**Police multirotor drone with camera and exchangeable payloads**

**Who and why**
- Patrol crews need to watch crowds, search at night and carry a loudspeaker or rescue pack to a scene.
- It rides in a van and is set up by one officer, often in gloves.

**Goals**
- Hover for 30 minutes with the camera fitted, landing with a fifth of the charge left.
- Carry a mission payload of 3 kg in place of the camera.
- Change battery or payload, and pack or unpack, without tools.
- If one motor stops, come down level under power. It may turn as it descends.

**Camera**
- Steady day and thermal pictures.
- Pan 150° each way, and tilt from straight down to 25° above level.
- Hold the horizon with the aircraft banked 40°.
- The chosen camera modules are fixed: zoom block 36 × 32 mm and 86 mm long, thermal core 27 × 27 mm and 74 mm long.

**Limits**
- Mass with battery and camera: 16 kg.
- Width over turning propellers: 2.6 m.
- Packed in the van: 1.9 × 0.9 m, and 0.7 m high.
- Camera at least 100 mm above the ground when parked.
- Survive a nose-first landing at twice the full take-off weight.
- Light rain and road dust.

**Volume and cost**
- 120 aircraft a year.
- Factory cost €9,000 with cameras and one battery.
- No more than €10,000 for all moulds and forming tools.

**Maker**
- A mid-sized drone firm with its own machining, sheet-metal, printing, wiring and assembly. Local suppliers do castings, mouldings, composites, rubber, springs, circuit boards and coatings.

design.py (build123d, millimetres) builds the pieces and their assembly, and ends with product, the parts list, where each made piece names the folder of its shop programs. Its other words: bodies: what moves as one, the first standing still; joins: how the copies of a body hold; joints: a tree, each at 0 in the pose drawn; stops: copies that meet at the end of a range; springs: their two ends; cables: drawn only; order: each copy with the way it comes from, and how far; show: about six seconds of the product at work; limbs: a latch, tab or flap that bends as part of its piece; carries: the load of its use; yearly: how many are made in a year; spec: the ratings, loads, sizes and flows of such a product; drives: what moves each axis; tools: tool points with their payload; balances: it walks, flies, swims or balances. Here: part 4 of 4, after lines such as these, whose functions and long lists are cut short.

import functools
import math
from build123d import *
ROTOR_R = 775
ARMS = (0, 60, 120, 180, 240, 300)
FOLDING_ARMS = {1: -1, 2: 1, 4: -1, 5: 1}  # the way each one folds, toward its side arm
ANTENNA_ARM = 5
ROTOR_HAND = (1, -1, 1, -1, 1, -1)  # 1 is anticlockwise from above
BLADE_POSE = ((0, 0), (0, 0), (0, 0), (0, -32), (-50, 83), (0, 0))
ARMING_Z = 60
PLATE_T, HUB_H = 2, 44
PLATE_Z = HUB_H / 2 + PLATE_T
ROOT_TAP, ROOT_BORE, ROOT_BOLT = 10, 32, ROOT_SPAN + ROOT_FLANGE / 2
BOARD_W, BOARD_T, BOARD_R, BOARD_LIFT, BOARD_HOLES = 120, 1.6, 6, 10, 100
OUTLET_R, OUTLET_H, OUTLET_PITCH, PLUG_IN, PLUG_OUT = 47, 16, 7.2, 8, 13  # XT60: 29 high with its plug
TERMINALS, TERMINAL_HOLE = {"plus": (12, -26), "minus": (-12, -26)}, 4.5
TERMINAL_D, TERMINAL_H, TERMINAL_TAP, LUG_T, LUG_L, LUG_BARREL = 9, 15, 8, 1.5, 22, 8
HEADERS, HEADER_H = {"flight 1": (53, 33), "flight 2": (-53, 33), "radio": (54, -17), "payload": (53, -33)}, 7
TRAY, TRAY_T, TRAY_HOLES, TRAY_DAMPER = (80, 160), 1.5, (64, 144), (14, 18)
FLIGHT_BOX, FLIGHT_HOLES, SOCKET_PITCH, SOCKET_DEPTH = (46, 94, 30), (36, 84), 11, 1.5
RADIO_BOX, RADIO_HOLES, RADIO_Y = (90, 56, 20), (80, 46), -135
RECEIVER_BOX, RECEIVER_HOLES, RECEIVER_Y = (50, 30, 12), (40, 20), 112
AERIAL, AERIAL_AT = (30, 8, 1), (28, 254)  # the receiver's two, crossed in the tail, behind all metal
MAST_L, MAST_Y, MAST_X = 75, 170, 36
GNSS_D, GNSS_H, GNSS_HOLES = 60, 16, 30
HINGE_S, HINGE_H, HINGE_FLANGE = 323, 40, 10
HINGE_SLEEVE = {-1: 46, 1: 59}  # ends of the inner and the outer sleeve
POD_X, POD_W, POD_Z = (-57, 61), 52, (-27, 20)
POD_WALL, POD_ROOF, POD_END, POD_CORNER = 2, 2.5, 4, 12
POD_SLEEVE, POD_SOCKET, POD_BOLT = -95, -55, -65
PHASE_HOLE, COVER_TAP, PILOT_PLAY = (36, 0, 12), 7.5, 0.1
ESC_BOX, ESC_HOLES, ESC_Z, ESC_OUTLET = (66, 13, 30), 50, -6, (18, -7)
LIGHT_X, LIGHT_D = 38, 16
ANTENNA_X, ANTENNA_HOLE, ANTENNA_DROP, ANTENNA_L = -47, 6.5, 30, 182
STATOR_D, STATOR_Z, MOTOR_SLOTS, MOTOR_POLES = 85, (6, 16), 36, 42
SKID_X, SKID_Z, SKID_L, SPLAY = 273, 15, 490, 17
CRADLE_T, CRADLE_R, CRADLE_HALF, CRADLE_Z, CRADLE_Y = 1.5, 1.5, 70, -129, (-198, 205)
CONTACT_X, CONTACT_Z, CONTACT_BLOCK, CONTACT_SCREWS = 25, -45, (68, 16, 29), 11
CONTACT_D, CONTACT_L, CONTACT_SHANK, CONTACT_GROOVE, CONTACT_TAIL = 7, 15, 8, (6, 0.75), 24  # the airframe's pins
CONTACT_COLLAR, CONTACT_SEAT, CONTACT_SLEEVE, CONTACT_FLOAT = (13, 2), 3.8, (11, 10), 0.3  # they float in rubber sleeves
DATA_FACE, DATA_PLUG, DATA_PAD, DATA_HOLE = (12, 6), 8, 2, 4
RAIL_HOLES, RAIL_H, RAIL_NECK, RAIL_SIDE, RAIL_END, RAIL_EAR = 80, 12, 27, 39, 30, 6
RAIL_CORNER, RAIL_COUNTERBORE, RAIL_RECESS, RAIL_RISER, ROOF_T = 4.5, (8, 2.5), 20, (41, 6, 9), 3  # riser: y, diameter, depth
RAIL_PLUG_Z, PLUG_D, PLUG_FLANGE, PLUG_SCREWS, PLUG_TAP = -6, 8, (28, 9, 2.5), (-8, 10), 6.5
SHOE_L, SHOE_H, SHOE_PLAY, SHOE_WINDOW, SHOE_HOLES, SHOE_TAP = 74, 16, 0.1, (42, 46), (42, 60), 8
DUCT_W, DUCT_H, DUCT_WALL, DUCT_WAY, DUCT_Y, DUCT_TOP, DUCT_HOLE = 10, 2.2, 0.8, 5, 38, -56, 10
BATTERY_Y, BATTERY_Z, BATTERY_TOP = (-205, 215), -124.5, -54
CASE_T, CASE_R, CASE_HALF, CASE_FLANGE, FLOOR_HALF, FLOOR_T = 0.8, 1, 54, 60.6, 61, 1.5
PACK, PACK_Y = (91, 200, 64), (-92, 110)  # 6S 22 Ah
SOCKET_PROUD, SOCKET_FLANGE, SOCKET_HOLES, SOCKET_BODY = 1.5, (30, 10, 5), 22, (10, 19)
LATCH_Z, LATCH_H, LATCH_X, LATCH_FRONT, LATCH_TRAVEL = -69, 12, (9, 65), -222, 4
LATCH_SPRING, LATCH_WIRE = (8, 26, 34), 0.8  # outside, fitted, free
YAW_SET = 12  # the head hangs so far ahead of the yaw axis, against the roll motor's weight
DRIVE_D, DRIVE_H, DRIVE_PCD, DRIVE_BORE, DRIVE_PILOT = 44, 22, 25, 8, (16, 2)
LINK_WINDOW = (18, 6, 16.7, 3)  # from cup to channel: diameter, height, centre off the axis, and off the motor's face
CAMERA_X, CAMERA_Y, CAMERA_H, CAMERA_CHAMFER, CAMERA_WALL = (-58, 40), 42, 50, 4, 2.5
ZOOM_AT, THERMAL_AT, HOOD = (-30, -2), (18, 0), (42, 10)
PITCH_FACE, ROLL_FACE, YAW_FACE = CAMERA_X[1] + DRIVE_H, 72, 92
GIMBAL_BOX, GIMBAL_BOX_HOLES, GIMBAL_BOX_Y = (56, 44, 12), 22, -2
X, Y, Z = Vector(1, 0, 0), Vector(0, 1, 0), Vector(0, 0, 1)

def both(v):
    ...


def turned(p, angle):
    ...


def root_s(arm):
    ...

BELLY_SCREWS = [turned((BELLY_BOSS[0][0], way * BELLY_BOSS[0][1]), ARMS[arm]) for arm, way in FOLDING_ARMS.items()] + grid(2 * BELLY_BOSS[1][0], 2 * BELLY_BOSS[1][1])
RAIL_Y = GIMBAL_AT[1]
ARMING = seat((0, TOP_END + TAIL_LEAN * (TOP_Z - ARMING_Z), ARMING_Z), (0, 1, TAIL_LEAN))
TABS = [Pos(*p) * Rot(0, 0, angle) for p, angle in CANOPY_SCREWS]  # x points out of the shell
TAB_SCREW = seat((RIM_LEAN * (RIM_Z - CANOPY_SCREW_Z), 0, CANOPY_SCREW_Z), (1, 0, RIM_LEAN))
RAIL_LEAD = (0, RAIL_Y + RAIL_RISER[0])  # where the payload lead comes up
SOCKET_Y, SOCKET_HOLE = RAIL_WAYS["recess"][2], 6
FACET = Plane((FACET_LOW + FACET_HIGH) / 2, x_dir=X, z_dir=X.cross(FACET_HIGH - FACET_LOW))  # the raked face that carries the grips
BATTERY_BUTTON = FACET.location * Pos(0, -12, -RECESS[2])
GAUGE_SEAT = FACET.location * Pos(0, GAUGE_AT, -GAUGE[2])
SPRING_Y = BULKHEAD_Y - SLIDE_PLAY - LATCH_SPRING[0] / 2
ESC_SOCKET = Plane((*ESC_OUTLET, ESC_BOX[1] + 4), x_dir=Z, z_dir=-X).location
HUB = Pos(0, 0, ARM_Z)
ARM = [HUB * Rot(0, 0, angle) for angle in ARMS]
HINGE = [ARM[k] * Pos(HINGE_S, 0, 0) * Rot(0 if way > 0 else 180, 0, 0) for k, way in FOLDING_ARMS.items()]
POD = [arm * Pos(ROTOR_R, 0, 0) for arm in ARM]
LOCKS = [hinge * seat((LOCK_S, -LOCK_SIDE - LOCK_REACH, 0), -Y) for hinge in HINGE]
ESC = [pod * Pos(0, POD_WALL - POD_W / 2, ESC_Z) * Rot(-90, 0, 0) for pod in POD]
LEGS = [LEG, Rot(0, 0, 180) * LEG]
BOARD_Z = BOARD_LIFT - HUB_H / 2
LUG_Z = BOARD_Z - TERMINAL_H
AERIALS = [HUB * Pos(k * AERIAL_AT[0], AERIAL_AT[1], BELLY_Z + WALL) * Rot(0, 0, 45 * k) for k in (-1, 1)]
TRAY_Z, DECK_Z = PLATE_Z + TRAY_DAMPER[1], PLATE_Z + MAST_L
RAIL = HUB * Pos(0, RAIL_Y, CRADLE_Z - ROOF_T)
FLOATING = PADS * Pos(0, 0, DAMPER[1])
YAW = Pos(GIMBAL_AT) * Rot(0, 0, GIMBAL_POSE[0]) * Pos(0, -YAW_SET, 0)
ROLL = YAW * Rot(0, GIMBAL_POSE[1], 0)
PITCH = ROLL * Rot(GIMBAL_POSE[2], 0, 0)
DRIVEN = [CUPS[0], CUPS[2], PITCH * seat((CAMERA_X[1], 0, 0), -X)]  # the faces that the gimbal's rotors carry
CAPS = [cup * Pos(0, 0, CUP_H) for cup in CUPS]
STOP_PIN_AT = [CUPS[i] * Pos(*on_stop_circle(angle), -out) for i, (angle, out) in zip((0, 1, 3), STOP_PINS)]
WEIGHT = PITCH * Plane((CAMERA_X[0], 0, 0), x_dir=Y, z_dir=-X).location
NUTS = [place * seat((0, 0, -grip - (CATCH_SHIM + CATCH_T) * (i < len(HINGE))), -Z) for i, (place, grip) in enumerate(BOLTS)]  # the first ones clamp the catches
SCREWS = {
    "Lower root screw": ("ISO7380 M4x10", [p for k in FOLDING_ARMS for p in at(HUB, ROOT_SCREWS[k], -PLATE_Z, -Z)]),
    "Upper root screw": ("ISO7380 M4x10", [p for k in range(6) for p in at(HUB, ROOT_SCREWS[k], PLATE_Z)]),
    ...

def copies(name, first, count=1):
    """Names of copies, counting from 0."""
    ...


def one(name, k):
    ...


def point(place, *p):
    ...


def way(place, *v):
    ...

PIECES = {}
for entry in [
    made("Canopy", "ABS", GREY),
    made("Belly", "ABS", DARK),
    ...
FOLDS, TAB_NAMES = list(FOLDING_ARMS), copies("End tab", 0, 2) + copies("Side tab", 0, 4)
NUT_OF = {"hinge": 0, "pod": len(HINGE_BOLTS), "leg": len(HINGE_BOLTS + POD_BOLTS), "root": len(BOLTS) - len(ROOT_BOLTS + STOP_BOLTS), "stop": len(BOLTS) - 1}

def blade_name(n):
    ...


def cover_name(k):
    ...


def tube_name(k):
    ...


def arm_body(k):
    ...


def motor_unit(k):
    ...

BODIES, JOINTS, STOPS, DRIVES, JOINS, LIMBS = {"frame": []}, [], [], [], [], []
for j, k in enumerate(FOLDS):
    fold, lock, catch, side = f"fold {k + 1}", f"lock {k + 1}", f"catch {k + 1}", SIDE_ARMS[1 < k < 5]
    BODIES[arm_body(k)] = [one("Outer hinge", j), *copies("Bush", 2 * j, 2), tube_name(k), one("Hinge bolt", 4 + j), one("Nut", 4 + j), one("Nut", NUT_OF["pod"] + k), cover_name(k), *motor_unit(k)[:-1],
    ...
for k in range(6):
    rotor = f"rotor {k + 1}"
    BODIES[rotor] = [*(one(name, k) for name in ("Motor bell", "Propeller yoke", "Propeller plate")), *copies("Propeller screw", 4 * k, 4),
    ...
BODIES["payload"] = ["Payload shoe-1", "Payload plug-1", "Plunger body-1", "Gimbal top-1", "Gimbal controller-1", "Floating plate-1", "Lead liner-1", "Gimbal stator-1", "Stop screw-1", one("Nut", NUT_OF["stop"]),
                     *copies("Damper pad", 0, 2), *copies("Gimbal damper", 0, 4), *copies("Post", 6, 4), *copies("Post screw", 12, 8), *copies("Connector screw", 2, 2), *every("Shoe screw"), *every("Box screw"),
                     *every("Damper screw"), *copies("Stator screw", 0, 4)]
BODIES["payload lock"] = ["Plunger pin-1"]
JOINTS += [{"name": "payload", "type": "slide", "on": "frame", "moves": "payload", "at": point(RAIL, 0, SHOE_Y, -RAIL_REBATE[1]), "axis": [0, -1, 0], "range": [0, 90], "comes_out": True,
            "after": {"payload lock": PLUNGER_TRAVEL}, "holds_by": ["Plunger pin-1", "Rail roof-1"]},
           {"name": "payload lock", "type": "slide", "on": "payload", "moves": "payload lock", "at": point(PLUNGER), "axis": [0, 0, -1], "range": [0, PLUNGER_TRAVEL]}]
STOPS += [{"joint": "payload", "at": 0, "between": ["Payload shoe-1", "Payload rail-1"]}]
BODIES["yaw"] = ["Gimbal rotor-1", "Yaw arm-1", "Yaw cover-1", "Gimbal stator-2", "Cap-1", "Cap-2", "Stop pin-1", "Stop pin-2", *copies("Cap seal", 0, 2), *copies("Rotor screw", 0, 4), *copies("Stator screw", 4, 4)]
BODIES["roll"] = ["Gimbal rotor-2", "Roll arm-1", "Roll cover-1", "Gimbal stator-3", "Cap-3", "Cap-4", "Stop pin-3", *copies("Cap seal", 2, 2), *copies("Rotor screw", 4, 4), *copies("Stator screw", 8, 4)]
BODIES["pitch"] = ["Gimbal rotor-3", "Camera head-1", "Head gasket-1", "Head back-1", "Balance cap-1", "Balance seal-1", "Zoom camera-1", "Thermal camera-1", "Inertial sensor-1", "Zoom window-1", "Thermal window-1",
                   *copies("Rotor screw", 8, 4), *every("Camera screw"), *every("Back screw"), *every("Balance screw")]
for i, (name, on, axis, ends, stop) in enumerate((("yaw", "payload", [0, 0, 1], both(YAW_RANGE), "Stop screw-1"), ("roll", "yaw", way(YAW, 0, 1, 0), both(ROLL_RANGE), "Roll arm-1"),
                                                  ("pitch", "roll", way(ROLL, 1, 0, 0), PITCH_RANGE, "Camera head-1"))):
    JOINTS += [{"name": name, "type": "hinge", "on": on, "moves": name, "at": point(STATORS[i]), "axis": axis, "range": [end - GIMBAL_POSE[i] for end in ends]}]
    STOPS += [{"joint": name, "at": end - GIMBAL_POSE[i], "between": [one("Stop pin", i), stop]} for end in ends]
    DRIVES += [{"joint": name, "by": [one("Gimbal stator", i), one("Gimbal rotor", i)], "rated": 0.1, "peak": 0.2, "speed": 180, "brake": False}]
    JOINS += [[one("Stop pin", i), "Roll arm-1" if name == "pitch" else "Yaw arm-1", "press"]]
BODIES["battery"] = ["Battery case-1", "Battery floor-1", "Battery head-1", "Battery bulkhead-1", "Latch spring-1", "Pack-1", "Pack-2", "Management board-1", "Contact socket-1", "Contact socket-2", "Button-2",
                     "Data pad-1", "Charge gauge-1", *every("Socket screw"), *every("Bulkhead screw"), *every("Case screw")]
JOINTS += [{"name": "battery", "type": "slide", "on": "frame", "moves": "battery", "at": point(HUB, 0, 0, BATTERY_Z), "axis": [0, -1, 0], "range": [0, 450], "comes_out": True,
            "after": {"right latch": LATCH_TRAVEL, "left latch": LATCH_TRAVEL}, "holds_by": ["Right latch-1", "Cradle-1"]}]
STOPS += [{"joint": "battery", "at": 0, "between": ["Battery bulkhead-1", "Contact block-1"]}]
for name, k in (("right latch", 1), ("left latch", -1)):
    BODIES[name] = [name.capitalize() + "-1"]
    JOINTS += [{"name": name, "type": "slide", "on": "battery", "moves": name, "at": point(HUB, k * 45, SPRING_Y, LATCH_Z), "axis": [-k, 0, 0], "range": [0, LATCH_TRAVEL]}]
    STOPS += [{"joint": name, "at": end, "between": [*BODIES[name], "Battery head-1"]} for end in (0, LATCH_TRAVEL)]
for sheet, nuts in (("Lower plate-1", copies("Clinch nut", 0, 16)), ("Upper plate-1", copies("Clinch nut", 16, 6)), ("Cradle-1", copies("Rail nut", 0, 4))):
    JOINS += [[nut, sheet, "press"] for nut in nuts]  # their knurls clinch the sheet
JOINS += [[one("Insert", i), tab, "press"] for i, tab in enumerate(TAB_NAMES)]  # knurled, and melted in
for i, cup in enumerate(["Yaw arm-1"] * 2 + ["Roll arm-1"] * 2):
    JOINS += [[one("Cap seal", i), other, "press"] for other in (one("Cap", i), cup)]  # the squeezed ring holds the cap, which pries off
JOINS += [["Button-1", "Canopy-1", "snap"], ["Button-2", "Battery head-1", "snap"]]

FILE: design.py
JOINS += [[name, "Belly-1", "glue"] for name in TAB_NAMES + copies("Belly spacer", 0, len(BELLY_SCREWS))]
JOINS += [[a, b, "glue"] for a, b in [
    ("Battery case-1", "Battery floor-1"), ("Pack-1", "Battery floor-1"), ("Pack-2", "Battery floor-1"), ("Management board-1", "Pack-1"),
    ("Data pad-1", "Battery bulkhead-1"), ("Data plug-1", "Contact block-1"), ("Charge gauge-1", "Battery head-1"), ("Lead duct-1", "Cradle-1"), ("Inertial sensor-1", "Head back-1"),
    ("Zoom window-1", "Camera head-1"), ("Thermal window-1", "Camera head-1"), ("Yaw cover-1", "Yaw arm-1"), ("Roll cover-1", "Roll arm-1"), ("Lead liner-1", "Floating plate-1")]]
for i in (0, 1):
    JOINS += [[one("Web", i), "Lower plate-1", "glue"], [one("Web", i), "Upper plate-1", "glue"], [one("Battery terminal", i), "Power board-1", "solder"], [one("Receiver antenna", i), "Belly-1", "glue"],
              [one("Strut", i), one("Leg bracket", i), "clamp"], [one("Strut", i), one("Tee", i), "glue"],
              [one("Skid", i), one("Tee", i), "glue"], [one("Front tip", 1 - i), one("Skid", i), "glue"], [one("Rear tip", 1 - i), one("Skid", i), "glue"]]


def put(names, toward=None, travel=30, **more):
    return {"put": [names] if isinstance(names, str) else names, **({"from": list(toward), "travel": travel} if toward else {}), **more}


def drive_in(name, first=0, count=None, travel=None):
    """Screws of one name that go in the same way."""
    standard, places = SCREWS[name]
    return put(copies(name, first, count or len(places) - first), way(places[first], 0, 0, 1), travel or float(standard.split("x")[1]) + 6)


def bolt(name, i, nut):
    return [drive_in(name, i, 1), put(one("Nut", nut), way(NUTS[nut], 0, 0, 1), 12)]


def group(name, steps, toward, travel, **more):
    return [{"group": name, "steps": steps}, put("@" + name, toward, travel, **more)]


def lock_in(i):
    return [*group(f"lock screw {i + 1}", [put(one("Lock screw", i)), put(one("Lock washer", i), way(LOCKS[i], 0, 0, -1), 25)], way(LOCKS[i], 0, 0, 1), 40), put(one("Keeper", i), way(HINGE[i], 1, 0, 0), 20)]


def cap_on(i):
    return group(f"cap {i + 1}", [put(one("Cap", i)), put(one("Cap seal", i), way(CAPS[i], 0, 0, -1), 6)], way(CAPS[i], 0, 0, 1), 10)


def stop_pin(i):
    return put(one("Stop pin", i), way(STOP_PIN_AT[i], 0, 0, -1), 15)


ABOVE, BELOW, FRONT, REAR = (0, 0, 1), (0, 0, -1), (0, -1, 0), (0, 1, 0)
ORDER = [
    put("Lower plate-1"), put(copies("Clinch nut", 0, 16), ABOVE, 10), put(copies("Arm root", 0, 6) + copies("Post", 0, 6) + copies("Standoff", 0, 4) + copies("Web", 0, 2), ABOVE, 20),
    drive_in("Lower root screw"), drive_in("Post screw", 0, 6), drive_in("Board screw", 0, 4),
    *group("contacts", [put("Contact block-1"), put(copies("Contact sleeve", 0, 2) + ["Data plug-1"], FRONT), put(copies("Contact pin", 0, 2), FRONT), put(copies("Contact clip", 0, 2), BELOW, 15)], BELOW, 20), drive_in("Block screw"),
    *group("power", [put("Power board-1"), put(copies("Arm socket", 0, 6), ABOVE, 10), put(copies("Battery terminal", 0, 2), BELOW, 10)], ABOVE, 60), drive_in("Board screw", 4),
    put(copies("Ring lug", 0, 2), BELOW, 15), drive_in("Terminal screw"),
    *group("cradle", [put("Cradle-1"), put(copies("Rail nut", 0, 4) + copies("Battery guide", 0, 4) + ["Lead duct-1"], ABOVE, 120), drive_in("Guide screw"), put("Rail roof-1", BELOW),
                      *group("rail", [put("Payload rail-1"), put("Payload socket-1", FRONT, 90), drive_in("Connector screw", 0, 2, 90)], BELOW, 30), drive_in("Rail screw")], BELOW, 60), drive_in("Cradle screw"),
    *group("deck", [put("Upper plate-1"), put(copies("Clinch nut", 16, 6), BELOW, 10), put(copies("Tray damper", 0, 4) + copies("Mast", 0, 2) + ["Radio-1", "Receiver-1"], ABOVE, 20),
                    drive_in("Tray screw", 0, 4), drive_in("Mast screw", 0, 2), drive_in("Radio screw"), drive_in("Receiver screw")], ABOVE, 30),
    drive_in("Upper root screw"), drive_in("Post screw", 6, 6, 120),
    *group("satellite", [put("Satellite deck-1"), put("Satellite receiver-1", ABOVE), drive_in("Unit screw", 4, 2)], ABOVE, 20), drive_in("Mast screw", 2)]
# Each tube and hinge half is threaded over the arm's loom, and only then cross-bolted
for k in range(6):
    out, root = way(ARM[k], 1, 0, 0), bolt("Root bolt", k, NUT_OF["root"] + k)
    if k in FOLDS:
        j = FOLDS.index(k)
        ORDER += [put(one("Stub tube", j), out, 100), *root, put(one("Inner hinge", j), out, 50), put(one("Catch dowel", j), BELOW, 10),
                  *group(f"knuckle {k + 1}", [put(one("Outer hinge", j)), put(one("Bush", 2 * j), ABOVE, 25), put([one("Bush", 2 * j + 1), one("Catch dowel", 4 + j)], BELOW, 25)], out, 30),
                  put(one("Hinge pin", j), ABOVE, 50), put(one("E-clip", j), out, 70), *lock_in(j),
                  drive_in("Hinge bolt", j, 1), *(put(one(name, j), BELOW, 12) for name in ("Catch washer", "Catch", "Nut")),
                  put(tube_name(k), out, 60), *bolt("Hinge bolt", 4 + j, 4 + j)]
    else:
        ORDER += [put(tube_name(k), out, 100), *root]
    antenna = [put("Antenna-1", BELOW, 15), put("Antenna nut-1", ABOVE, 12)] * (k == ANTENNA_ARM)
    ORDER += [put(one("Pod", k), out, 50), *bolt("Pod bolt", k, NUT_OF["pod"] + k), drive_in("Pod clamp screw", k, 1), put(one("Grommet", k), ABOVE, 10),
              put(motor_unit(k), ABOVE, 20), drive_in("Motor screw", 4 * k, 4, 55),
              *group(f"controller {k + 1}", [put(one("Speed controller", k)), put(one("Arm plug", 6 + k), way(ARM[k], -1, 0, 0), 12)], BELOW, 45), drive_in("Controller screw", 2 * k, 2),
              *group(f"cover {k + 1}", [put(cover_name(k)), put(one("Light", k), ABOVE, 15), *antenna], BELOW, 15), drive_in("Cover screw", 4 * k, 4)]
ORDER += [put(copies("Arm plug", 0, 6), ABOVE, 20), *group("tray", [put("Tray-1"), put("Flight controller-1", ABOVE), drive_in("Unit screw", 0, 4)], ABOVE, 80), drive_in("Tray screw", 4)]
tabs = [step for i, tab in enumerate(TAB_NAMES) for step in group(tab.lower(), [put(tab), put(one("Insert", i), way(TABS[i] * TAB_SCREW, 0, 0, 1), 10)], ABOVE, 30)]
ORDER += group("belly", [put("Belly-1"), put(copies("Belly spacer", 0, len(BELLY_SCREWS)) + copies("Receiver antenna", 0, 2), ABOVE, 50), *tabs], BELOW, 200)
ORDER += [drive_in("Belly screw"), put(copies("Leg bracket", 0, 2), BELOW, 40), drive_in("Leg screw")]
for i, leg in enumerate(LEGS):
    foot = [put(one("Tee", i)), put(one("Skid", i), FRONT, SKID_L), put(one("Strut", i), way(leg, 0, 0, 1), 60), *bolt("Strut bolt", i, NUT_OF["leg"] + 2 + i), *bolt("Skid bolt", i, NUT_OF["leg"] + 4 + i),
            put(one("Front tip", 1 - i), FRONT, 40), put(one("Rear tip", 1 - i), REAR, 40)]
    ORDER += [*group(f"leg {i + 1}", foot, way(leg, 0, 0, -1), 70), *bolt("Bracket bolt", i, NUT_OF["leg"] + i), drive_in("Leg clamp screw", i, 1)]


def drive_on(i):
    return [put([one("Gimbal stator", i), one("Gimbal rotor", i)], way(DRIVEN[i], 0, 0, -1), 20), drive_in("Rotor screw", 4 * i, 4, 110 if i == 2 else 28)]


ORDER += group("gimbal", [
    put("Camera head-1"), put(["Zoom window-1", "Thermal window-1"], way(PITCH, 0, -1, 0), 20), *drive_on(2),
    *group("balance", [put("Balance cap-1"), put("Balance seal-1", way(WEIGHT, 0, 0, -1), 6)], way(WEIGHT, 0, 0, 1), 10), drive_in("Balance screw"),
    *group("cameras", [put("Head back-1"), put("Head gasket-1", way(PITCH, 0, -1, 0), 10), put(["Zoom camera-1", "Thermal camera-1", "Inertial sensor-1"], way(PITCH, 0, -1, 0), 20), drive_in("Camera screw")], way(PITCH, 0, 1, 0), 95), drive_in("Back screw"),
    *group("roll arm", [put("Roll arm-1"), put("Roll cover-1", way(ROLL, 0, 0, 1), 20), stop_pin(2), *drive_on(1), *cap_on(2)], way(ROLL, 1, 0, 0), 110), drive_in("Stator screw", 8, 4, 22), *cap_on(3),
    *group("yaw arm", [put("Yaw arm-1"), put("Yaw cover-1", way(YAW, 1, 0, 0), 20), stop_pin(0), stop_pin(1), *drive_on(0), *cap_on(0)], way(YAW, 0, 1, 0), 130), drive_in("Stator screw", 4, 4, 22), *cap_on(1),
    *group("mount", [put("Floating plate-1"), put("Lead liner-1", ABOVE, 10), *bolt("Stop screw", 0, NUT_OF["stop"]), put(copies("Gimbal damper", 0, 4), BELOW, 20), drive_in("Damper screw", 4),
                     put(copies("Damper pad", 0, 2), BELOW, 20), drive_in("Damper screw", 0, 4), put(copies("Post", 6, 4), ABOVE), drive_in("Post screw", 12, 4)], ABOVE, 30), drive_in("Stator screw", 0, 4),
    *group("shoe", [put("Payload shoe-1"), put("Payload plug-1", REAR, 15), drive_in("Connector screw", 2), put("Gimbal top-1", BELOW, 15), drive_in("Shoe screw"), put("Gimbal controller-1", BELOW, 15),
                    drive_in("Box screw")], ABOVE, 30), drive_in("Post screw", 16),
], FRONT, 300)
ORDER += [put(["Plunger body-1", "Plunger pin-1"], BELOW, 22)]
# The battery is built aside and pushed in with its grips pinched; here the airframe is the one that moves
ORDER = [
    put("Battery floor-1"), put(["Pack-1", "Pack-2"], ABOVE, 10), put("Management board-1", (1, 0, 0), 20), put("Battery case-1", ABOVE, 80),
    *group("battery head", [put("Battery head-1"), put(["Button-2", "Charge gauge-1"], list(FACET.z_dir), 20), put(["Right latch-1", "Left latch-1"], REAR, 70), put("Latch spring-1", REAR, 15),
                            *group("bulkhead", [put("Battery bulkhead-1"), put(copies("Contact socket", 0, 2), FRONT, 15), drive_in("Socket screw"), put("Data pad-1", REAR, 10)], REAR, 55), drive_in("Bulkhead screw")], FRONT, 50),
    drive_in("Case screw", 0, 2), drive_in("Case screw", 2),
    *group("airframe", ORDER, REAR, 520, aside={"Right latch-1": [-LATCH_TRAVEL, 0, 0], "Left latch-1": [LATCH_TRAVEL, 0, 0]})]
ORDER += [*group("canopy", [put("Canopy-1"), put("Button-1", way(ARMING, 0, 0, 1), 20)], ABOVE, 120), *(drive_in("Canopy screw", i, 1) for i in range(6))]
for k in range(6):
    ORDER += group(f"propeller {k + 1}", [put(one("Propeller yoke", k)), put(copies("Blade washer", 2 * k, 2), ABOVE, 15), put([blade_name(2 * k + i) for i in (0, 1)], ABOVE, 30), put(copies("Wave washer", 2 * k, 2), ABOVE, 10),
                                          put(one("Propeller plate", k), ABOVE, 10), put(copies("Blade screw", 2 * k, 2), ABOVE, 30), put(copies("Blade nut", 2 * k, 2), BELOW, 10)], ABOVE, 15)
ORDER += [drive_in("Propeller screw")]

# Electrics
# 44.4 V, 33 A in the hover and 124 A at most: two packs in series -> management board (fuse, switch, cut-out, thermistors, power button, charge gauge)
#     -> 7 mm contacts (150 A; pulling the battery is the service disconnect) -> 8 AWG -> ring lugs -> power board, with shunt and divider.
#     The data contact tells the management board that the battery is seated, and only then can it switch on. By CAN it gives the flight controller
#     each cell's voltage and the packs' temperature; while the aircraft is armed it warns of these, and cuts out for a short circuit only.
#     Each rotor, 20.7 A at most: XT60 (60 A) -> 14 AWG pair in the arm's braided loom -> XT60 -> speed controller (40 A) -> three 16 AWG phases. No encoder and no brake.
#     The speed controllers limit the phases to 23 A, 2.2 N m: 2,950 rpm and 6.5 kgf standing still. The rotors reach 3,400 rpm only where a climb unloads them.
# Each of the power board's four regulators has its own input fuse.
# 5 V, twice 3 A: flight controller 0.6 A, and through it receiver 0.1 A, with its two antennas, and satellite receiver 0.12 A.
#     The flight controller sends each speed controller its signal, and reads the arming button; without a signal the rotors stop.
# 12 V, 3 A, fused at 1.5: the radio alone, 0.5 A.
# 12 V, 5 A, which folds back on a short: payload socket (two poles each way, 6 A) -> gimbal controller 0.25 A -> three motors, each with its driver and
#     encoder (1.3 A peak each), zoom camera 0.2 A, thermal camera 0.13 A, inertial sensor: 4.5 A with all at their peak. Their leads twist in the hollow shafts.
# 12 V from each speed controller: the light under its pod, 0.04 A.
# Signal and supply cores that run together are drawn as one cable, or as one pair, and their small plugs are left out
RED, BLUE, WHITE, SHEATH = "red rubber", "blue rubber", "white plastic", "black rubber"
LOOM_D, LOOM_LANE, LOOM_ENDS = 8, 7.5, (84, -50)  # it begins in the hub and ends in the pod
SLACK_R, SLACK_PITCH, SLACK_TURNS = 11, 110, 1.5
CABLES = []


def on(body, place, *points):
    return [(body, (place * Pos(*p)).position) for p in points]


def hub(*points):
    return on("frame", HUB, *points)


def lead(d, finish, corners):
    """A cable from corner to corner, bent at each to a radius of five diameters, or as wide as there is room for."""
    points = [p for body, p in corners]
    runs = [b - a for a, b in zip(points, points[1:])]
    room = [run.length * (0.97 if i in (0, len(runs) - 1) else 0.49) for i, run in enumerate(runs)]
    through = [(corners[0][0], points[0], runs[0])]
    for i, (body, p) in enumerate(corners[1:-1]):
        back = min(5 * d * math.tan(math.radians(runs[i].get_angle(runs[i + 1])) / 2), room[i], room[i + 1])
        through += [(body, p - runs[i].normalized() * back, runs[i])] * (back > 0.5) + [(body, p + runs[i + 1].normalized() * back, runs[i + 1])]
    through += [(corners[-1][0], points[-1], runs[-1])]
    CABLES.append({"d": d, "finish": finish, "through": [[body, [round(v, 2) for v in p], [round(v, 4) for v in run.normalized()]] for body, p, run in through]})


def along_arm(k, side):
    """Through root, hinge and tube to the pod, over the level cross bolts and on the pin's side of the upright ones; or, with side -1, opposite.
    Beyond a hinge, a loose coil gives the length that the fold draws out, and springs back with it."""
    lane, hand = side * LOOM_LANE, FOLDING_ARMS.get(k)
    inner, outer = [(root_s(k) + ROOT_BOLT + 8, 0, lane)], [(ROTOR_R + POD_SLEEVE, 0, lane)]
    if hand:
        inner += [(HINGE_S - HINGE_SLEEVE[-1], hand * lane, 0)]
        coil = [(HINGE_S + HINGE_SLEEVE[1] + SLACK_PITCH * (i + 2) / 8, *turned((hand * side * SLACK_R, 0), hand * 45 * (i + 1))) for i in range(round(8 * SLACK_TURNS) + 1)]
        outer = [(HINGE_S + HINGE_SLEEVE[1], hand * lane, 0)] + coil + outer
    return on("frame", ARM[k], *inner) + on(arm_body(k), ARM[k], *outer)


BOARD_TOP, FLIGHT_Z, RADIO_Z = BOARD_Z + BOARD_T, TRAY_Z + TRAY_T + FLIGHT_BOX[2] / 2, PLATE_Z + RADIO_BOX[2] / 2
FLIGHT_SIDE, FLIGHT_END, RADIO_END = FLIGHT_BOX[0] / 2 - SOCKET_DEPTH, FLIGHT_BOX[1] / 2 - SOCKET_DEPTH, RADIO_Y + RADIO_BOX[1] / 2 - SOCKET_DEPTH

ESC_END, ESC_FACE, PLUG_TOP, ARCH = ESC_BOX[0] / 2, POD_WALL - POD_W / 2 + ESC_BOX[1], OUTLET_H + PLUG_OUT, 11

for k, angle in enumerate(ARMS):
    body, (start, end), z, (cx, cy) = arm_body(k), LOOM_ENDS, LOOM_LANE, turned((1, 0), angle)
    lead(LOOM_D, SHEATH, on("frame", ARM[k], (start, 0, z)) + along_arm(k, 1) + on(body, POD[k], (end, 0, z)))
    for finish, e in ((RED, 1), (SHEATH, -1)):
        pin, top = e * OUTLET_PITCH / 2, BOARD_TOP + PLUG_TOP
        lead(3.5, finish, on("frame", ARM[k], (OUTLET_R, pin, top), (OUTLET_R, pin, top + ARCH), (OUTLET_R + 2 * ARCH, pin, top + ARCH), (OUTLET_R + 2 * ARCH, pin, z - 1), (start, pin / 2, z - 1)))
        lead(3.5, finish, on(body, POD[k], (end, 0, z + pin / 2), (end + 10, 0, z + pin / 2)) + on(body, ESC[k] * ESC_SOCKET, (0, pin, PLUG_TOP + 10), (0, pin, PLUG_TOP)))
    x, y = math.copysign(1, cx), 2 * SOCKET_PITCH * round(cy)
    beside = [(start - 8, -math.copysign(12, cx * cy), z + 2)] * (k in FOLDING_ARMS)
    lead(2, WHITE, hub((x * FLIGHT_SIDE, y, FLIGHT_Z), (x * 62, y, FLIGHT_Z), (x * 62, 1.8 * y, z + 2)) + on("frame", ARM[k], *beside, (start, 0, z + 2)))
    lead(2, WHITE, on(body, POD[k], (end, -2.5, z), (end + 4, -5, z), (end + 8, ESC_FACE - ESC_BOX[1] / 2, ESC_Z), (SOCKET_DEPTH - ESC_END, ESC_FACE - ESC_BOX[1] / 2, ESC_Z)))
    for i in (-1, 0, 1):
        start = (ESC_FACE - 6 + 3 * i, -9 - 3 * i)
        lead(2.5, BLUE, on(body, POD[k], (ESC_END, *start), (PHASE_HOLE[0] + 8, *start), (PHASE_HOLE[0], 3 * i, 8), (PHASE_HOLE[0], 3 * i, POD_Z[1] + STATOR_Z[0] - 2)))
    for finish, e in ((RED, 1), (SHEATH, -1)):
        lead(1.2, finish, on(body, POD[k], (24 - e, ESC_FACE, -14), (24 - e, e, -14), (LIGHT_X, e, -14), (LIGHT_X, e, POD_Z[0] + 5)))
lead(2, SHEATH, hub((22, RADIO_END, RADIO_Z), (22, -90, RADIO_Z), (36, -90, -LOOM_LANE)) + on("frame", ARM[ANTENNA_ARM], (root_s(ANTENNA_ARM) - 20, 0, -LOOM_LANE)) + along_arm(ANTENNA_ARM, -1)
     + on(arm_body(ANTENNA_ARM), POD[ANTENNA_ARM], (ANTENNA_X, 0, -LOOM_LANE), (ANTENNA_X, 0, POD_Z[0] + 7)))

# In the hub
for finish, (x, y) in zip((RED, SHEATH), TERMINALS.values()):
    pin, lug = math.copysign(CONTACT_X, x), LUG_Z - LUG_BARREL / 2
    lead(6.3, finish, hub((pin, BATTERY_Y[0] + CONTACT_SEAT + CONTACT_TAIL, CONTACT_Z), (pin, -120, CONTACT_Z), (x, y - LUG_L - 14, lug), (x, y - LUG_L, lug)))
lead(2, WHITE, hub((0, BATTERY_Y[0] + DATA_PLUG, CONTACT_Z), (0, -130, CONTACT_Z), (-11, -96, -34), (-11, -96, FLIGHT_Z), (-11, -FLIGHT_END, FLIGHT_Z)))
for k, aerial in zip((-1, 1), AERIALS):
    x, z = k * SOCKET_PITCH / 2, PLATE_Z + RECEIVER_BOX[2] / 2
    lead(1.2, SHEATH, hub((x, RECEIVER_Y + RECEIVER_BOX[1] / 2 - SOCKET_DEPTH, z), (x, 150, z), (3 * x, 225, z)) + on("frame", aerial, (-k * 12, 0, 15), (-k * 12, 0, AERIAL[2])))
for x, y in (HEADERS["flight 1"], HEADERS["flight 2"]):
    lead(3, SHEATH, hub((x, y, BOARD_TOP + HEADER_H), (x, y, FLIGHT_Z), (math.copysign(FLIGHT_SIDE, x), y, FLIGHT_Z)))
lead(2.5, RED, hub((*HEADERS["radio"], BOARD_TOP + HEADER_H), (*HEADERS["radio"], 14), (0, -30, 14), (0, -66, 14), (-22, -91, 14), (-22, -91, RADIO_Z), (-22, RADIO_END, RADIO_Z)))
lead(2.5, WHITE, hub((0, -FLIGHT_END, FLIGHT_Z), (0, -80, FLIGHT_Z), (0, -96, RADIO_Z), (0, RADIO_END, RADIO_Z)))
for finish, e in ((RED, 1), (SHEATH, -1)):
    x, z = SOCKET_PITCH + e, PLATE_Z + RECEIVER_BOX[2] / 2
    lead(1.5, finish, hub((x, FLIGHT_END, FLIGHT_Z), (x, 80, FLIGHT_Z), (x, 88, z), (x, RECEIVER_Y - RECEIVER_BOX[1] / 2 + SOCKET_DEPTH, z)))
lead(3, SHEATH, hub((-11, FLIGHT_END, FLIGHT_Z), (-11, 80, FLIGHT_Z), (0, 115, DECK_Z + 6), (0, MAST_Y - GNSS_D / 2, DECK_Z + 6)))
for finish, e in ((RED, 1), (SHEATH, -1)):  # long enough to lay the canopy beside the hub
    lead(1.2, finish, hub((e, FLIGHT_END, FLIGHT_Z), (e, 135, FLIGHT_Z), (e, 240, FLIGHT_Z - 15), (e, 215, FLIGHT_Z + 25), (e, 195, FLIGHT_Z + 5), (e, 255, ARMING_Z - 4), (e, ARMING.position.Y - 12, ARMING_Z - 1.4)))

# Flat leads from the payload socket, through their duct under the battery and up beside it
UNDER, BESIDE, SOCKET_Z = CRADLE_Z + CRADLE_T + 0.7, CRADLE_HALF - 0.7, CRADLE_Z - ROOF_T + RAIL_PLUG_Z
for e, finish, end in ((-1, RED, [(66, -33, 8), (*HEADERS["payload"], 8), (*HEADERS["payload"], BOARD_TOP + HEADER_H)]), (1, WHITE, [(70, -52, -6), (62, -68, -6), (11, -91, -6), (11, -91, RADIO_Z), (11, RADIO_END, RADIO_Z)])):
    x, y = RAIL_LEAD
    lead(1.2, finish, hub((e - 0.5, RAIL_Y + SOCKET_Y + 4, SOCKET_Z), (e - 0.5, y + 1, SOCKET_Z), (e - 0.5, y + 1, UNDER), (y - DUCT_Y + 0.4 * e, DUCT_Y + e, UNDER), (BESIDE, DUCT_Y + e, UNDER), (BESIDE, DUCT_Y + e, DUCT_TOP + 8),
                          (66 + 2 * e, 12, -34), (66 + 2 * e, 12, -6), (66 + 2 * e, -18, -6), *end))

# Gimbal
BOX_Z = -SHOE_H - PLATE_T
for e, finish in ((-1, RED), (1, SHEATH)):
    lead(1.5, finish, on("payload", RAIL, (2 * e, RAIL_END - 8, RAIL_PLUG_Z), (2 * e, 0, RAIL_PLUG_Z), (2 * e, 0, BOX_Z)))
    rear, level = GIMBAL_BOX_Y + GIMBAL_BOX[1] / 2, BOX_Z - GIMBAL_BOX[2] / 2  # a loop leaves the dampers free
    lead(1.2, finish, on("payload", RAIL, (e, rear - SOCKET_DEPTH, level), (e, rear + 10, level), (e, rear + 10, level - 12), (e, DRIVE_PCD / 2, level - 12)) + on("payload", FLOATING, (e, DRIVE_PCD / 2, 0)))
RUN = LINK_WINDOW[3] + LINK_WINDOW[1] / 2  # off a motor's face
YAW_RUN, BACK_RUN, ROLL_RUN, PITCH_RUN = YAW_FACE - RUN, ROLL_FACE + DRIVE_H + RUN, ROLL_FACE - RUN, PITCH_FACE + RUN


def gimbal_way(lane, row, links):
    """Down through the yaw motor and its arm, then through the roll motor and its arm."""
    below = BOX_Z - GIMBAL_BOX[2]
    corners = on("payload", RAIL, (lane, row, below), (lane, row, below - 3)) + on("yaw", YAW, (lane, YAW_SET + row, YAW_RUN + row), (lane, BACK_RUN - 11, YAW_RUN + row), (lane, BACK_RUN + row, YAW_RUN - 11))
    if links > 1:
        corners += on("yaw", YAW, (lane, BACK_RUN + row, -row)) + on("roll", ROLL, (row, ROLL_RUN + row, lane), (PITCH_RUN - 11, ROLL_RUN + row, lane), (PITCH_RUN + row, ROLL_RUN - 11, lane))
    return corners + on("roll", ROLL, (PITCH_RUN + row, -row, lane)) * (links > 2)


# Two leads each to the roll and pitch motors, the thermal and zoom cameras, and the inertial sensor
for row, finish in ((-0.7, RED), (0.7, SHEATH)):
    socket = DRIVE_PCD / 2 - row
    lead(1.2, finish, gimbal_way(-2.6, row, 1) + on("yaw", YAW, (0, BACK_RUN + row, socket), (0, ROLL_FACE + DRIVE_H, socket)))
    lead(1.2, finish, gimbal_way(2.6, row, 2) + on("roll", ROLL, (PITCH_RUN + row, socket, 0), (PITCH_FACE, socket, 0)))
    lead(1.2, finish, gimbal_way(0, row, 3) + on("pitch", PITCH, (CAMERA_X[1], -row, 0), (THERMAL_AT[0] + 13.5, -row, 0)))
    lead(1.2, finish, gimbal_way(1.3, row, 3) + on("pitch", PITCH, (34, -row, 1.3), (34, -row, 19), (-20, -row, 19), (-20, -row, ZOOM_AT[1] + 16)))
    lead(1.2, finish, gimbal_way(-1.3, row, 3) + on("pitch", PITCH, (34, -row, -1.3), (34, -row, -18), (row - 4, -row, -18), (row - 4, 20, 0), (row - 4, CAMERA_Y - PLATE_T - 3, 0)))


# In the battery: sleeved flat copper braids, balance and thermistor leads, and the leads of button, gauge and data contact
def pack_lead(d, finish, *points):
    lead(d, finish, on("battery", HUB, *points))


PIN_END, PACK_SIDE, PACK_GAP, MANAGER_Y = BATTERY_Y[0] - SOCKET_BODY[1], PACK[0] / 2, (PACK[0] / 2 + CASE_HALF) / 2, [PACK_Y[0] + d for d in both(50)]
pack_lead(3, RED, (CONTACT_X, PIN_END, CONTACT_Z), (CONTACT_X, -242, CONTACT_Z), (44, -244, CONTACT_Z), (45, -227, -84), (42, -216, -97), (26, -212, -104), (24, PACK_Y[0] - PACK[1] / 2, -104))
pack_lead(3, SHEATH, (-CONTACT_X, PIN_END, CONTACT_Z), (-CONTACT_X, -242, CONTACT_Z), (-44, -244, CONTACT_Z), (-45, -227, -84), (-42, -216, -97), (-26, -212, -104), (-12, -198, -108), (37, -198, -108),
          (PACK_GAP, -184, -108), (PACK_GAP - 1, MANAGER_Y[0], -108))
pack_lead(3, RED, (-PACK_SIDE, -30, -90), (-PACK_GAP, -20, -90), (-PACK_GAP, 38, -90), (-PACK_SIDE, 48, -90))
for d, finish, z in ((3, SHEATH, -108), (2, WHITE, -80)):
    pack_lead(d, finish, (PACK_SIDE, 48, z), (PACK_GAP, 38, z), (PACK_GAP - 1, MANAGER_Y[1], z))
pack_lead(2, WHITE, (PACK_SIDE, -12, -92), (PACK_GAP, -22, -92), (PACK_GAP - 1, MANAGER_Y[1], -92))
for x, z, start in ((0, -93, on("battery", HUB * BATTERY_BUTTON, (0, 0, -12), (0, 0, -17.5))), (-3, -96, on("battery", HUB, tuple(GAUGE_SEAT.position), tuple(GAUGE_SEAT.position + Y * 14), (-3, -226, -50))),
                    (3, -90, on("battery", HUB, (0, BATTERY_Y[0] - DATA_PAD, CONTACT_Z), (0, -220, CONTACT_Z), (3, -226, -52)))):
    lead(1, WHITE, start + on("battery", HUB, (x, -225.5, z), (14, -198, z), (37, -198, z), (PACK_GAP, -184, z), (PACK_GAP - 1, MANAGER_Y[0], z)))

STRAIGHT = {f"blade {2 * k + i + 1}": -BLADE_POSE[k][i] for k in range(6) for i in (0, 1) if BLADE_POSE[k][i]}


def spin(turns):
    return {f"rotor {k + 1}": 360 * turns * hand for k, hand in enumerate(ROTOR_HAND)}


product = {
    "name": "Police hexacopter with camera gimbal",
    "yearly": 120,
    "pieces": PIECES,
    "bodies": BODIES,
    "joins": JOINS,
    "joints": JOINTS,
    "stops": STOPS,
    "limbs": LIMBS,
    "drives": DRIVES,
    "springs": [{"copy": "Latch spring-1", "from": ["left latch", point(HUB, -LATCH_SPRING[1] / 2, SPRING_Y, LATCH_Z)], "to": ["right latch", point(HUB, LATCH_SPRING[1] / 2, SPRING_Y, LATCH_Z)]}],
    "tools": [{"on": "Payload rail-1", "at": point(RAIL, 0, 0, -RAIL_H), "payload_kg": 3}, {"on": "Camera head-1", "at": point(PITCH, ZOOM_AT[0], -CAMERA_Y - HOOD[1], ZOOM_AT[1]), "payload_kg": 0}],
    "balances": True,
    "cables": CABLES,
    "order": ORDER,
    "show": [{"move": {**spin(1), **STRAIGHT}, "seconds": 1},
             {"move": {**spin(4), "yaw": -110, "pitch": 20}, "seconds": 1.5, "steady": True},
             {"move": {**spin(8), "yaw": 110, "roll": 25, "pitch": 70}, "seconds": 2, "steady": True},
             {"move": {**spin(10), "yaw": 40, "roll": -30, "pitch": -30}, "seconds": 1, "steady": True},
             {"move": {**spin(12), "yaw": 0, "roll": 0, "pitch": 0}, "seconds": 1, "steady": True}],
    "carries": [{"on": ["Payload rail-1"], "newtons": 30}],
    "spec": {"grams": 14600, "volts": 44.4, "watts": 1450, "run_hours": 0.5},
}
